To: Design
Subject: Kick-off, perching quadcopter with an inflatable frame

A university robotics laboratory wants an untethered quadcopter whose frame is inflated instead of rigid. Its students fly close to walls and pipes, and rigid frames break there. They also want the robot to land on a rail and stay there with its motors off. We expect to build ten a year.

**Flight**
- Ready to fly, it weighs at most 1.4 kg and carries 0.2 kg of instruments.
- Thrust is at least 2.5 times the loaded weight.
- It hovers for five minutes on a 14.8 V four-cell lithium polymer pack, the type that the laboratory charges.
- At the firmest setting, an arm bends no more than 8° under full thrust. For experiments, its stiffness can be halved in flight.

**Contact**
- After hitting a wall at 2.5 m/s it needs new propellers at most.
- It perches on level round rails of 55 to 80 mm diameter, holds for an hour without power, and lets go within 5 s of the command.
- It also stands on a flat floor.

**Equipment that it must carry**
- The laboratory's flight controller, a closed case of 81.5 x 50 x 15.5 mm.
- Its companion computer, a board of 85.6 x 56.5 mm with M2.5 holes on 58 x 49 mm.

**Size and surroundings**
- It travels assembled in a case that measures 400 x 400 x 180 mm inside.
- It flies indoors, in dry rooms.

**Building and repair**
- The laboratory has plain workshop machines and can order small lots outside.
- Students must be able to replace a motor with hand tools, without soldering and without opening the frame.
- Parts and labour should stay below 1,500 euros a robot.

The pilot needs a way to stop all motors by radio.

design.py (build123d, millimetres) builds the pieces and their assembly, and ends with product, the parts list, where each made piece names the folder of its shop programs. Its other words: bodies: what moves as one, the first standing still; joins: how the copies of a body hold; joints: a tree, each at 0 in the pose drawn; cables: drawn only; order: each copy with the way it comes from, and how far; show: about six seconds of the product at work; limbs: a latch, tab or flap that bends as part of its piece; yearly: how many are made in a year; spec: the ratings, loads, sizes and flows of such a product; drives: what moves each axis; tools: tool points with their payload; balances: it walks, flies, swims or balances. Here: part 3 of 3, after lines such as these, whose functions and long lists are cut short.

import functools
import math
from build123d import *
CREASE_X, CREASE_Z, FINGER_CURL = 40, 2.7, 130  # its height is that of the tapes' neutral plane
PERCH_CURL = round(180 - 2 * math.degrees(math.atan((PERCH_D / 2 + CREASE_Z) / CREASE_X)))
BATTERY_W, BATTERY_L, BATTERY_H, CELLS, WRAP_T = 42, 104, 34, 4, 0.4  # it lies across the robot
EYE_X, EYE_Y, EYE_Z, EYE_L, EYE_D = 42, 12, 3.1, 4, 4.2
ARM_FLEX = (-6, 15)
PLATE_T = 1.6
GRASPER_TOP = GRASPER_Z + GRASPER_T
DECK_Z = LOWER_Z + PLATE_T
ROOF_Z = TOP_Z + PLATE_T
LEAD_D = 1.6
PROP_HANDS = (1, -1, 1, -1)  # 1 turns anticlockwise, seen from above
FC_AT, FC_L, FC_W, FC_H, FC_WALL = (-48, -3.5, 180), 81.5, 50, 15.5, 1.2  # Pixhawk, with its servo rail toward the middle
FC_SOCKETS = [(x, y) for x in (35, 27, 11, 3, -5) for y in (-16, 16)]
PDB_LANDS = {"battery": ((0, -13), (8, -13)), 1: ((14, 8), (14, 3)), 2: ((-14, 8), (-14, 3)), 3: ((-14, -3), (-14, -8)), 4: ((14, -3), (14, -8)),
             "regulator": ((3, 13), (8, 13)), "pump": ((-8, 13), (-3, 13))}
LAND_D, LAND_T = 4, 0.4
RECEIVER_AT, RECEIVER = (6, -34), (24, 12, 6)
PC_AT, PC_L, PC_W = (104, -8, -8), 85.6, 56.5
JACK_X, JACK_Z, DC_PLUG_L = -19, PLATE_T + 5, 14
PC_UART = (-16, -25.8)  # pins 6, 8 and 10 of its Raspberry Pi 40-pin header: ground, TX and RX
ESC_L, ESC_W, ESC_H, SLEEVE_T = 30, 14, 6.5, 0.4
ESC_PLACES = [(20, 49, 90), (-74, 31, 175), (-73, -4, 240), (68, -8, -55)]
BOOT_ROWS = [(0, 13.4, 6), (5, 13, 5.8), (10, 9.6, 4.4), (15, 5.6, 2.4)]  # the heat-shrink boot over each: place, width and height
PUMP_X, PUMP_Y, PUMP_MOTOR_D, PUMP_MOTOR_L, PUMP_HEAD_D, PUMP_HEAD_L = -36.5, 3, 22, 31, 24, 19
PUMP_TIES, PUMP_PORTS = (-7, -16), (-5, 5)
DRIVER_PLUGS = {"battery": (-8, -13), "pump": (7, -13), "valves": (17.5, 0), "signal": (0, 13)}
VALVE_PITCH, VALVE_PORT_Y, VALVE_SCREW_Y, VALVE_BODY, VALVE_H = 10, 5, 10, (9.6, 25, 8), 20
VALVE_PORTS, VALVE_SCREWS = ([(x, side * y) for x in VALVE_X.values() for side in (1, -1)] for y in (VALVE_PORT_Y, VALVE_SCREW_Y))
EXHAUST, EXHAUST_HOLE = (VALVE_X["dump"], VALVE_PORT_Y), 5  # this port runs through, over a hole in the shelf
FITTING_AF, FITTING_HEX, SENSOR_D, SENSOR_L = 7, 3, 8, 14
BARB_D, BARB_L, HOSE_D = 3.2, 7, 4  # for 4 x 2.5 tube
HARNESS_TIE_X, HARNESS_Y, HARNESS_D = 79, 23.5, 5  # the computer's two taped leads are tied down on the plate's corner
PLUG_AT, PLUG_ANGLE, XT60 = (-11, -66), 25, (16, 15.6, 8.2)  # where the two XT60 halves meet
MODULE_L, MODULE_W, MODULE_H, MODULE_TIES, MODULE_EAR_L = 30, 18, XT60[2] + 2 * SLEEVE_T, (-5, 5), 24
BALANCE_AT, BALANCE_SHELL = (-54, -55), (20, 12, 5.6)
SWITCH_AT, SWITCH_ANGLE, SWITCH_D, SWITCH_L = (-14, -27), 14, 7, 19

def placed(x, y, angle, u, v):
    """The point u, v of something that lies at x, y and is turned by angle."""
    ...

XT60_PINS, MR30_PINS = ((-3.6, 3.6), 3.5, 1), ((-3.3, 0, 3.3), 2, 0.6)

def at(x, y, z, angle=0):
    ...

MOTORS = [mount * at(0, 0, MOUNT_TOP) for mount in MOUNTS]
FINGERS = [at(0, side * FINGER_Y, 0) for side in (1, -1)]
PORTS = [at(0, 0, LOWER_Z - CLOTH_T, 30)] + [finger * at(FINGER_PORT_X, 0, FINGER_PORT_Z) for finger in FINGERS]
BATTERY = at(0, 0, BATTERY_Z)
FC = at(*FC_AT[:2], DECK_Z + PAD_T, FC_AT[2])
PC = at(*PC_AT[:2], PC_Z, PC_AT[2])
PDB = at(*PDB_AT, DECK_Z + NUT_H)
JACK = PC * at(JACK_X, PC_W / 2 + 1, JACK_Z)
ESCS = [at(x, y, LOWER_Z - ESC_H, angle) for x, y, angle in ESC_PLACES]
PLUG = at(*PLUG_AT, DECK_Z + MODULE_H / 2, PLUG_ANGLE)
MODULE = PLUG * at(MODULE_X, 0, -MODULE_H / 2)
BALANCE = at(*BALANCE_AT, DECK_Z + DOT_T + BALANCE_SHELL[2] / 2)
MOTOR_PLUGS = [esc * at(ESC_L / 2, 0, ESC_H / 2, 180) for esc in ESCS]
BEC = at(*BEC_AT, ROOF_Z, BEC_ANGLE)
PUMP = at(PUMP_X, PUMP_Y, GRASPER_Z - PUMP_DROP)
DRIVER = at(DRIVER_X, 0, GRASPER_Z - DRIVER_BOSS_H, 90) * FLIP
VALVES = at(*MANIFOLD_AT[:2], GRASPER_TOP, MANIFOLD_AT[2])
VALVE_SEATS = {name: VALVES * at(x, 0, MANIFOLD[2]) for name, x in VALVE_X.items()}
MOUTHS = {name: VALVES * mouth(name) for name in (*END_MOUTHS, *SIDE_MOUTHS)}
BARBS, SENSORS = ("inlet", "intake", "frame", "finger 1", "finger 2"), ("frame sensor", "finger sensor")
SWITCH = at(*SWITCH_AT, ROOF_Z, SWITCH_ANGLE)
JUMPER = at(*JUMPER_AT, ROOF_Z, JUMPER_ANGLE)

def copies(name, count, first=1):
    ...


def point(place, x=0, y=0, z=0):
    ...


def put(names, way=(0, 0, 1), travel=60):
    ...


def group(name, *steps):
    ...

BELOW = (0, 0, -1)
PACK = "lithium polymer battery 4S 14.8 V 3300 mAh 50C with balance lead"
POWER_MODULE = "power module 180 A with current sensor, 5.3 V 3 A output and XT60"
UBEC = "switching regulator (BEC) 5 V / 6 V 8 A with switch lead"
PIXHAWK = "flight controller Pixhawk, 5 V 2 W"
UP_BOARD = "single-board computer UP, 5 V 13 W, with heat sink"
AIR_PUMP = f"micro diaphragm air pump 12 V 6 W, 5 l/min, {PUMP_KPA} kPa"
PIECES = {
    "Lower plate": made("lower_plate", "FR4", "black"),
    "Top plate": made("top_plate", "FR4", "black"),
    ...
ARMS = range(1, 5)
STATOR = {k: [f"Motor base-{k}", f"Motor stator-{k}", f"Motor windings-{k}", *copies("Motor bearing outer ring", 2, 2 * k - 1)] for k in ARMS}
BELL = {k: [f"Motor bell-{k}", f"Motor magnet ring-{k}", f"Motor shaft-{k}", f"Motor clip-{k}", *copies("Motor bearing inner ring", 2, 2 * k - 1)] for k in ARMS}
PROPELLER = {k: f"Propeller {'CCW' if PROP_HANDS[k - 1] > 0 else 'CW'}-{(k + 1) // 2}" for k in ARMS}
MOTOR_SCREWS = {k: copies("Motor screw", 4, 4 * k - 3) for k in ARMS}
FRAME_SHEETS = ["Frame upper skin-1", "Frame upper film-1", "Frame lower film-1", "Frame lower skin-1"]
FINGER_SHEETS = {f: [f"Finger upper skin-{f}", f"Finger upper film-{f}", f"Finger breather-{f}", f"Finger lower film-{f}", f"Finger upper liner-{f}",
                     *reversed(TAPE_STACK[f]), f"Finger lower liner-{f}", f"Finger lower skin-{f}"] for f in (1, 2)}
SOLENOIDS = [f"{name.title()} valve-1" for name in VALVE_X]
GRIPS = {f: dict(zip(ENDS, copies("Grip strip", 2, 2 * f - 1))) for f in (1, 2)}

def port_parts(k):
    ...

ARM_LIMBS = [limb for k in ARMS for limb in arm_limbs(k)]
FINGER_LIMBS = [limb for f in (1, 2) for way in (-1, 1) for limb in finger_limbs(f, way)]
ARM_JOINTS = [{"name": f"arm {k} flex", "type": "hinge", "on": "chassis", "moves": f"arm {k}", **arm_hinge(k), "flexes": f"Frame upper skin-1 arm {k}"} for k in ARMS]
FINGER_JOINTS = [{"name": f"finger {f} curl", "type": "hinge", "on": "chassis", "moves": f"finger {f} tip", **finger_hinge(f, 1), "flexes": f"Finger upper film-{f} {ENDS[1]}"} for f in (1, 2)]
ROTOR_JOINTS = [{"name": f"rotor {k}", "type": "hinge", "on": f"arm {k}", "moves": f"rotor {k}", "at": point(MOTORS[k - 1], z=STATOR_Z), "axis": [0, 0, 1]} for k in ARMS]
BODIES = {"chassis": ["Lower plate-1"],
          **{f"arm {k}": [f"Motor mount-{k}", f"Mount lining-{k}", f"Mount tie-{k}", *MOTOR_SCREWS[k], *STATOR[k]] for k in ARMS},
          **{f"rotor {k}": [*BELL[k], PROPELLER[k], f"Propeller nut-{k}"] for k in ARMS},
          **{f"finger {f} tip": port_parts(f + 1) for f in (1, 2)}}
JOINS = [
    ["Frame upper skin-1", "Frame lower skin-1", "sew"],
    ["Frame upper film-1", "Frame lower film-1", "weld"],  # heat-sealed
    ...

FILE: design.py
def unit(name):
    """All copies of the parts of one bought unit, if the robot has one of it."""
    counts = {"Regulator capacitor": 2, "Flight controller socket": len(FC_SOCKETS), "Computer USB socket": 2}
    return [copy for piece, entry in PIECES.items() if entry.get("bought") == name for copy in copies(piece, counts.get(piece, 1))]


def bladder(name, sheets, k):
    """A bladder is finished before it meets any cloth. The connector is clamped in the upper film; the films are sealed inside out but for a gap,
    turned through it, closed and leak-tested."""
    connector, *inside = port_parts(k)
    return group(f"{name} bladder", put(sheets[0]), put(connector), *[put(piece, BELOW) for piece in inside + sheets[1:]])


def finger_steps(f):
    """The bladder and the tapes' pouch are sealed, each by itself; then the skins are sewn round both."""
    name = f"finger {f}"
    upper_skin, upper_film, breather, lower_film, *pouch, lower_skin = FINGER_SHEETS[f]
    return [bladder(name, [upper_film, breather, lower_film], f + 1),
            group(f"{name} pouch", *[put(layer) for layer in reversed(pouch)]),
            group(name, put(f"@{name} bladder"), put(upper_skin), put(f"@{name} pouch", BELOW), put(lower_skin, BELOW), put(list(GRIPS[f].values()), BELOW))]


def tied(names):
    return {"put": names, "in_place": "tied"}


def outward(name):
    """The way that a fitting comes to its mouth."""
    return [round(v) for v in Plane(MOUTHS[name]).z_dir]


ORDER = [
    put("Lower plate-1"),
    put(copies("Deck spacer", 4)), put(copies("Deck screw", 4), BELOW),
    put(copies("Distribution screw", 4), BELOW), put(copies("Distribution nut", 4)),
    *[put([f"Speed controller sleeve-{k}", f"Speed controller board-{k}"], BELOW) for k in ARMS], tied(copies("Speed controller tie", 4)),
    put(unit(POWER_MODULE)), tied(copies("Power module tie", 2)),
    bladder("frame", FRAME_SHEETS[1:3], 1),
    group("frame", put("@frame bladder"), put(FRAME_SHEETS[0]), put(FRAME_SHEETS[3], BELOW)),  # sewn with the limp bladder folded back from the needle
    *finger_steps(1), *finger_steps(2),
    group("valves", put("Manifold-1"), put(copies("Valve seal", len(VALVE_PORTS))), put(SOLENOIDS), put(copies("Valve screw", len(VALVE_SCREWS))),
          *[put(f"{piece}-{k}", outward(name), 20) for piece, names in (("Hose barb", BARBS), ("Relief valve", ("relief",)), ("Finger relief valve", ("finger relief",)), ("Pressure sensor", SENSORS)) for k, name in enumerate(names, 1)]),
    group("grasper", put("Grasper plate-1"), put(copies("Frame spacer", 4)), put(copies("Grasper screw", 4), BELOW), put(copies("Battery pad", 2), BELOW),
          put("@valves", (-1, 0, 0), 40), put(copies("Manifold screw", 2), BELOW), put("Pump regulator-1", BELOW), put(copies("Regulator screw", 4), BELOW),
          put("Pump pad-1", BELOW), put(unit(AIR_PUMP), BELOW), tied(copies("Pump tie", 2)),  # the hoses are laid now, under the frame's place
          put("@finger 1", BELOW), put("@finger 2", BELOW), tied(["Finger strap-1"]), tied(["Finger strap-2"]), put("@frame"), tied(copies("Root tie", 4))),
    put("@grasper", BELOW), put(copies("Frame screw", 4)),
    put("Distribution board-1"), put(copies("Distribution nut", 4, 5)),  # the leads are soldered to it now, from above
    put(copies("Controller pad", 4)), put(unit(PIXHAWK)), put("Receiver-1"),  # the flight controller's leads are plugged in now, while it lies open
    put(copies("Computer spacer", 4)), put(unit(UP_BOARD)), put(copies("Computer screw", 4)), put(copies("Computer nut", 4), BELOW, 4),
    put("Top plate-1"), put(copies("Top screw", 4)),
    put(unit(UBEC)), tied(["Regulator tie-1"]), put(["Arming switch-1", "Regulator switch-1"]),
    put("Computer power plug-1", (*placed(0, 0, PC_AT[2], 0, 1), 0), 12), tied(["Harness tie-1"]),
    *[step for k in ARMS for step in (
        group(f"motor {k}", put(f"Motor mount-{k}"), put(STATOR[k] + BELL[k]), put(MOTOR_SCREWS[k], BELOW), put(f"Mount lining-{k}", BELOW)),
        put(f"@motor {k}"), tied([f"Mount tie-{k}"]), put(f"Motor plug-{k}", (*placed(0, 0, ESC_PLACES[k - 1][2], 1, 0), 0), 12),
        put(PROPELLER[k]), put(f"Propeller nut-{k}"))],
    put(unit(PACK), (0, -1, 0), 115), tied(["Battery strap-1"]),  # the battery slides in and out at the side, with everything else in place
    put("Balance dot-1", travel=20), put("Balance plug-1", travel=20), put("Battery plug-1", (*placed(0, 0, PLUG_ANGLE, -1, 0), 0), 12),  # both plugs come with the battery, on its leads
]


# ---------------------------------------------------------------- cables and hoses

RED, BLACK, ORANGE, HOSE = "#c8201c rubber", "black rubber", "#f0601c rubber", "black plastic"
AWG12, AWG16, AWG20, AWG26, THIN = 4, 2.4, LEAD_D, 1, 1.3
PLUG_H, PLUG_PITCH = 4.2, 1.25  # of the JST GH plugs on the pump's regulator, which take thin-walled 26 AWG at most
HELD = None  # in a route: the next place where a tie or an eye holds the lead
# The points that each lead passes between its ends; between and under the plates
ROUTES = {
    "motor 1": [(27, 89, 96), (50, 84, 94), (78, 88, 98)],
    "motor 2": [(-112, 40, 96), (-101, 55, 90), (-91, 80, 97)],
    "motor 3": [(-106, -48, 95), (-110, -72, 94), (-97, -84, 97)],
    "motor 4": [(100, -46, 95), (104, -66, 94), (94, -84, 97)],
    "battery plus": [(-10, -70, 45), (-31, -81, 67), (-41, -85, 94)],
    "battery minus": [(-9, -63, 42), (-20, -70, 64), (-38, -82, 86), (-38, -77, 101)],
    "balance": [(-14, -62, 47), (-19, -61, 75), (-26, -59, 105)],
    "board plus": [(28, -42, 117), (22, -22, 127), (11, -4, 129), (-2, 15, 121)],
    "board minus": [(23, -40, 114), (16, -22, 126), (5, -4, 125), (3, 12, 119)],
    "controller supply": [(18, -72, 107), (31, -65, 109), (29, -53, 116), (12, -43, 124), (-46, -24, 128)],
    "plus 1": [(34, 31, 102), (39, 38, 112), (29, 47, 116)],
    "minus 1": [(32, 28, 95), (44, 34, 97), (41, 48, 103), (22, 46, 111)],
    "signal 1": [(22, 31, 98), (28, 32, 103), (24, 35, 114), (4, 14, 115)],
    "plus 2": [(-52, 41, 99), (-43, 50, 106)],
    "minus 2": [(-52, 35, 99), (-43, 44, 104)],
    "signal 2": [(-40, 27, 100), (-31, 31, 101), (-17, 27, 116), (-1, 23, 117)],
    "plus 3": [(-46, 23, 90), (-36, 33, 104)],
    "minus 3": [(-45, 18, 92), (-33, 31, 107)],
    "signal 3": [(-52, 8, 97), (-52, -14, 97), (-35, -32, 101), (-9, -34, 112), (-2, -26, 114)],
    "plus 4": [(45, 22, 97), (35, 33, 101), (20, 37, 109)],
    "minus 4": [(50, 33, 93), (34, 38, 100), (28, 37, 103)],
    "signal 4": [(48, 16, 94), (40, 31, 98), (32, 38, 108), (17, 20, 128), (1, -7, 118)],
    "regulator plus": [(17, 38, 125), (45, -12, 131), (57, -46, 139), (76, -61, 145), (87, -52, 146)],
    "regulator minus": [(19, 40, 124), (48, -13, 132), (58, -43, 137), (71, -55, 144), (81, -49, 146)],
    "regulator switch": [(51, -46, 142), (67, -48, 143)],

    "computer": [(39, 37, 144), (43, 48, 143), (54, 53, 143), (65, 49, 143), HELD, (105, 12, 140), (120, 24, 116), (121, 50, 99), (109, 59, 97), (96, 56, 102)],
    "arming": [(-47, -38, 147), (-52, -42, 136), (-50, -29, 128)],
    "pump plus": [(-29, 42, 113), (-39, 33, 101), (-54, 25, 89), (-62, 21, 77), (-59, 25, 46), (-72, 4, 31)],
    "pump minus": [(-24, 41, 113), (-41, 36, 99), (-49, 34, 95), (-67, 21, 77), (-56, 24, 50), (-76, 11, 26)],
    "pump": [(-76, -4, 29), (-60, -25, 31), (-48, -34, 33)],
    "frame valve": [(-88, 15, 69), (-90, 15, 46), (-85, 16, 29)],
    "dump valve": [(-88, 4, 69), (-90, 5, 46), (-83, 15, 27)],
    "finger valve": [(-88, -3, 69), (-90, -2, 46), (-80, 12, 27)],
    "suction valve": [(-88, -11, 68), (-90, -6, 46), (-81, 7, 28)],
    "pump signal": [(-53, 14, 29), (-56, 29, 48), (-60, 20, 69), (-59, 15, 96), (-35, 26, 102), (-38, 31, 122), (-52, 20, 127)],
    "frame sensor": [(-51, 49, 54), (-60, 28, 65), (-65, 22, 80), (-48, 13, 93), (-38, 26, 93), (-44, 28, 117), (-52, 25, 126)],
    "finger sensor": [(-54, -50, 50), (-56, -33, 60), (-63, -22, 75), (-53, -20, 89), (-37, -34, 105), (-44, -28, 124), (-67, -22, 129)],
    "serial": [(-30, 8, 129), (30, -7, 134), (76, -22, 129)],
    "receiver": [(-18, -33, 112), (-34, -25, 126)],
    "pump hose": [(-45, 43, 37), (-57, 55, 45), (-72, 52, 53)],
    "intake hose": [(-40, 40, 33), (-57, 39, 29), (-67, 16, 28), (-63, -20, 26), (-66, -48, 30), (-75, -52, 46)],
    "frame hose": [(-39, 22, 56), (-19, 37, 57), (-5, 52, 78), (-2, 61, 107), (-2, 42, 125), (-2, 19, 133), (-1, 3, 122)],
    "finger hose 1": [(-44, -6, 56), (-30, 12, 54), (6, 28, 54), (27, 17, 54), HELD, (57, 13, 58), (74, 13, 89), (97, 8, 89), (103, 8, 63), (71, 20, 42)],
    "finger hose 2": [(-22, -24, 54), (6, -25, 54), (27, -17, 54), HELD, (57, -13, 58), (74, -13, 89), (97, -8, 89), (103, -8, 63), (71, -20, 42)],
}
ABOVE, AHEAD, BEHIND, NEAR, FAR = (0, 0, 1), (1, 0, 0), (-1, 0, 0), (0, -1, 0), (0, 1, 0)
RAIL_PINS = (-11.4, -16.5, 16.5, 11.4)
ESC_LEADS = ((-4, 0, 4), (-4, 0, 4), (-4, 0, 4), (0, 4, -4))  # across each speed controller: plus, minus, signal
ESC_SLANTS = (-2, -1, 0, 0)  # some are soldered aslant, the way that they run
PACK_END, PACK_LEADS_Z, BEC_TOP = 1 - BATTERY_L / 2, 26, 4
LEAD_PITCH, LEAD_SPREAD = LEAD_D + 0.05, 2.2  # a motor's three leads lie close at their ends, and hang apart in their loop


def end(place, x, y, z, way, body="chassis"):
    """Where a lead leaves its terminal or passes a tie, and which way."""
    start = Vector(point(place, x, y, z))
    return body, start, (Vector(point(place, x + way[0], y + way[1], z + way[2])) - start).normalized()


def cable(route, d, finish, first, last, held=(), aside=0, shift=0, riding=0):
    """A lead along its route. Where several run together, aside moves it to the left and shift along y; its last riding points move with its end."""
    ties = iter(held)
    stops = [first, *[next(ties) if p is HELD else ("chassis", Vector(p) + Vector(FAR) * shift, None) for p in ROUTES[route]], last]
    through = [first]
    for k, (before, (body, here, way), after) in enumerate(zip(stops, stops[1:], stops[2:])):
        if way is None:
            way = ((here - before[1]).normalized() + (after[1] - here).normalized()).normalized()
            here += Vector(ABOVE).cross(way) * aside
        through.append((last[0] if k >= len(ROUTES[route]) - riding else body, here, way))
    through.append((*last[:2], -last[2]))
    return {"d": d, "finish": finish, "through": [[body, [round(v, 2) for v in p], [round(v, 3) for v in way]] for body, p, way in through]}


def land(name, pole, d, way):
    """A lead is soldered to that land of the distribution board."""
    return end(PDB, *PDB_LANDS[name][pole], PLATE_T + LAND_T + d / 2, way)


def fc_socket(k):
    return end(FC, *FC_SOCKETS[k], FC_H - 3, ABOVE)


def driver_plug(name, x=0, y=0):
    return end(DRIVER, DRIVER_PLUGS[name][0] + x, DRIVER_PLUGS[name][1] + y, PLATE_T + PLUG_H, ABOVE)


def tail(place, body="chassis"):
    """A hose is pushed over the barb of that fitting."""
    return end(place, 0, 0, FITTING_HEX + BARB_L / 2, ABOVE, body)


def esc_leads(k):
    plus, minus, signal = (end(ESCS[k - 1], 1 - ESC_L / 2, y, ESC_H / 2, (-2, ESC_SLANTS[k - 1], 0)) for y in ESC_LEADS[k - 1])
    side = (math.copysign(2, PDB_LANDS[k][0][0]), 0, 1)
    return [*(cable(f"motor {k}", AWG20, BLACK, end(MOTOR_PLUGS[k - 1], -BOOT_ROWS[-1][0], -s * LEAD_PITCH, 0, BEHIND),
                    end(MOTORS[k - 1], -7.5, s * LEAD_PITCH, 2.2, BEHIND, f"arm {k}"), aside=LEAD_SPREAD * s, riding=2) for s in (-1, 0, 1)),
            cable(f"plus {k}", AWG16, RED, plus, land(k, 0, AWG16, side)), cable(f"minus {k}", AWG16, BLACK, minus, land(k, 1, AWG16, side)),
            cable(f"signal {k}", THIN, BLACK, signal, end(FC, 2 - FC_L / 2, RAIL_PINS[k - 1], 8.8, BEHIND))]  # two cores


def finger_hose(f):
    """Under the frame and through its eye; the loop beyond, 170 long, lets the finger's end wrap under the perch, and hangs like a hook when it has."""
    eye = end(at(EYE_X, math.copysign(EYE_Y, point(FINGERS[f - 1])[1]), GRASPER_TOP), 0, 0, EYE_Z, AHEAD)
    return cable(f"finger hose {f}", HOSE_D, HOSE, tail(MOUTHS[f"finger {f}"]), tail(PORTS[f], f"finger {f} tip"), [eye])


def harness(y, z):
    return [end(at(HARNESS_TIE_X, HARNESS_Y, ROOF_Z), 0, y, z, (1, -0.7, 0))]


# Rails
#   14.8 V: the 3300 mAh 50C battery (165 A), through the XT60 pair, the 180 A power module and "board plus/minus" (12 AWG) to the distribution board.
#     As on any multirotor, no fuse lies in the motors' path, where it would stop all four at once.
#     Hovering takes 22 A, full thrust 107 A and the drives' peak 163 A. The flight controller reads the power module's amperes: it allows the peak for 10 s
#     and full thrust for 30 s, then eases to the plug's steady 60 A, which still lifts twice the weight. It lands on a low battery. The pack is charged off the robot, on a balancing charger.
#   5.3 V 3 A: the power module, through "controller supply" to the flight controller, which feeds the receiver and the sensors.
#   5 V 8 A: the switching regulator, set to 5 V, which limits its own current; from "regulator plus/minus", through the "computer" pair to the computer (2.6 A).
#   12 V 1 A: the pump regulator, from "pump plus/minus" and its 2 A fuse, for the pump (0.5 A) and the four valves (0.08 A each).
# Drivers and inputs
#   Motor k (26 A at 10 N): speed controller k, by an MR30 pair and "motor k"; fed by "plus/minus k"; commanded from the servo rail by "signal k".
#   Pump and valves: a transistor each on the pump regulator, by "pump" and "frame, dump, finger and suction valve"; commanded over I2C by "pump signal".
#     With all off, the frame and the fingers each keep what they have, and the pump's intake is open to the air.
#     Fill the frame: pump and frame valve, until its sensor reads the setting.
#     Open the fingers: pump and finger valve, to 83 kPa (3 s).
#     Arm them, before each perch: finger and dump valve blow them down; then pump, suction and dump valve suck them flat, to -20 kPa (3 s in all).
#     Let the frame down: frame and dump valve, with the pump off (10 s).
#   Pressure sensors: the flight controller's analogue inputs, by "frame sensor" and "finger sensor".
#     It lands the robot as soon as the frame has lost 15 kPa with the frame valve shut.
#   Stop: the arming switch, by "arming", blocks all four motor outputs; so does the radio, by "receiver". The XT60 cuts everything.
CABLES = [
    *[cable(route, AWG12, colour, end(BATTERY, x, PACK_END, PACK_LEADS_Z, NEAR), end(PLUG, -XT60[0], pin, 0, BEHIND))
      for route, colour, x, pin in zip(("battery plus", "battery minus"), (RED, BLACK), (0, -6), XT60_PINS[0])],
    cable("balance", THIN, RED, end(BATTERY, -12, PACK_END, PACK_LEADS_Z, NEAR), end(BALANCE, BALANCE_SHELL[0] / 2, 0, 0, AHEAD)),  # flat, five cores
    *[cable(route, AWG12, colour, end(MODULE, MODULE_L / 2 - 1, pin, 5.4, (1, 0, 0.2)), land("battery", pole, AWG12, (0, -1, 1)))
      for pole, (route, colour, pin) in enumerate(zip(("board plus", "board minus"), (RED, BLACK), XT60_PINS[0]))],
    cable("controller supply", AWG20, RED, end(MODULE, 0, SLEEVE_T - MODULE_W / 2, 5.2, NEAR), fc_socket(5)),  # six cores
    *[lead for k in ARMS for lead in esc_leads(k)],
    cable("regulator plus", AWG16, RED, land("regulator", 0, AWG16, ABOVE), end(BEC, -22, -10, BEC_TOP, BEHIND)),
    cable("regulator minus", AWG16, BLACK, land("regulator", 1, AWG16, ABOVE), end(BEC, -22, -2, BEC_TOP, BEHIND)),
    cable("regulator switch", AWG20, ORANGE, end(JUMPER, 6, 0, 1.3, AHEAD), end(BEC, -22, 8, BEC_TOP, BEHIND)),
    cable("computer", AWG12, BLACK, end(BEC, 30.5, 6.8, BEC_TOP + 0.3, (1, -0.3, 0)), end(JACK, 0, DC_PLUG_L, 1, (0, 1, -0.3)), harness(0, AWG12 / 2)),  # wrapped in tape
    cable("computer", AWG20, RED, end(BEC, 30.5, 1.7, BEC_TOP + 0.3, (1, -0.3, 0)), end(JACK, 0, DC_PLUG_L, -2, (0, 1, -0.3)), harness(-AWG12 / 2 - 0.6, AWG20 / 2), -(AWG12 + AWG20) / 2),
    cable("arming", AWG20, RED, end(SWITCH, -SWITCH_L, 0, 2.2, BEHIND), fc_socket(7)),  # three cores
    cable("pump plus", AWG26, RED, land("pump", 0, AWG26, ABOVE), driver_plug("battery", PLUG_PITCH / 2)),  # pin 1, which leads to the fuse
    cable("pump minus", AWG26, BLACK, land("pump", 1, AWG26, ABOVE), driver_plug("battery", -PLUG_PITCH / 2)),  # pin 2, ground
    *[cable("pump", AWG26, colour, driver_plug("pump", s * PLUG_PITCH), end(PUMP, 0, 2 - PUMP_MOTOR_L, -6 * s, NEAR), shift=s) for s, colour in ((1, RED), (-1, BLACK))],
    *[cable(f"{name} valve", AWG26, colour, end(seat, s * PLUG_PITCH / 2, 3.5 - VALVE_SCREW_Y, VALVE_H - 4, NEAR), driver_plug("valves", y=PLUG_PITCH * (2 * k - 3 + s / 2)), shift=-0.7 * s)
      for k, (name, seat) in enumerate(VALVE_SEATS.items()) for s, colour in ((1, RED), (-1, BLACK))],
    cable("pump signal", AWG20, BLACK, driver_plug("signal"), fc_socket(4)),  # four cores
    *[cable(name, THIN, BLACK, end(MOUTHS[name], 0, 0, SENSOR_L, ABOVE), fc_socket(k)) for name, k in zip(SENSORS, (6, 3))],  # three cores
    cable("serial", THIN, BLACK, fc_socket(8), end(PC, *PC_UART, PLATE_T + 8.5, ABOVE)),  # three cores, to the computer's header
    cable("receiver", THIN, BLACK, end(at(*RECEIVER_AT, DECK_Z), -RECEIVER[0] / 2, 0, RECEIVER[2] / 2, BEHIND), fc_socket(9)),  # three cores
    *[cable(route, HOSE_D, HOSE, end(PUMP, x, PUMP_HEAD_L + BARB_L / 2, 0, FAR), tail(MOUTHS[name]))
      for route, x, name in zip(("pump hose", "intake hose"), PUMP_PORTS, ("inlet", "intake"))],
    cable("frame hose", HOSE_D, HOSE, tail(MOUTHS["frame"]), tail(PORTS[0])),
    *[finger_hose(f) for f in (1, 2)],
]


def spin(turns):
    return {f"rotor {k}": 360 * turns * PROP_HANDS[k - 1] for k in ARMS}


def flex(angle):
    return {joint["name"]: angle for joint in ARM_JOINTS + ARM_LIMBS}


def curl(angle):
    return {joint["name"]: angle for joint in FINGER_JOINTS + FINGER_LIMBS}


def flow(start, stop, bar):
    """Through the manifold, from one of its mouths to another, or to the exhaust."""
    ends = [point(MOUTHS[name], z=1) if name in MOUTHS else point(VALVES, *EXHAUST, 2) for name in (start, stop)]
    return {"of": "air", "bar": bar, "bore": 1.2, "in": ends[0], "out": ends[1]}


product = {
    "name": "Inflatable-frame perching quadcopter",
    "yearly": 10,
    "balances": True,
    "pieces": PIECES,
    "bodies": BODIES,
    "joins": JOINS,
    "joints": ARM_JOINTS + ROTOR_JOINTS + FINGER_JOINTS,
    "limbs": ARM_LIMBS + FINGER_LIMBS,
    # 2450 rpm/V gives 0.0039 N m an ampere: 0.10 N m at 26 A, 0.15 at 40 A; 28,000 rpm under load
    "drives": [{"joint": f"rotor {k}", "by": [f"Motor stator-{k}", f"Motor magnet ring-{k}"], "rated": 0.1, "peak": 0.15, "speed": 168000} for k in ARMS]
    # Filled, a finger's bladder is a D on its flattened tapes: an arc of 51 on their 25, with 385 mm2 whose centre lies 8.3 above them.
    # That gives 0.26 N m at 83 kPa, and 0.35 at the highest setting, 110; its three tapes resist with 0.12 to 0.21.
    # The pump fills both (0.1 l) to 83 kPa in about 3 s. Sucked flat, they have no air to press out, and the tapes shut them in 4 ms.
    + [{"joint": f"finger {f} curl", "by": [f"Finger upper film-{f}", f"Air connector-{f + 1}"], "rated": 0.25, "peak": 0.33, "speed": FINGER_CURL / 3} for f in (1, 2)],
    "tools": [{"on": "Grasper plate-1", "at": [0, 0, 0], "payload_kg": 0.2}],
    "cables": CABLES,
    "order": ORDER,
    "show": [{"move": {**spin(3), **flex(ARM_FLEX[1])}, "seconds": 1.5},
             {"move": {**spin(5), **flex(0)}, "seconds": 1.2},
             {"move": curl(PERCH_CURL), "seconds": 0.7},
             {"move": curl(0), "seconds": 1.4},
             {"move": {**spin(8), **flex(6)}, "seconds": 1.2}],
    "spec": {"size": [337, 342, 151], "grams": 1160, "volts": 14.8,
             "loads": [{"on": f"Motor mount-{k}", "newtons": 10, "way": [0, 0, 1], "at": point(MOTORS[k - 1])} for k in ARMS],  # full thrust
             "flows": [flow("inlet", "frame", 2.07), *[flow("inlet", outlet, 1.1) for outlet in ("finger 1", "finger 2")],
                       flow("frame", "exhaust", 2.07), *[flow(outlet, "intake", 0.2) for outlet in ("finger 1", "finger 2")]]},
}
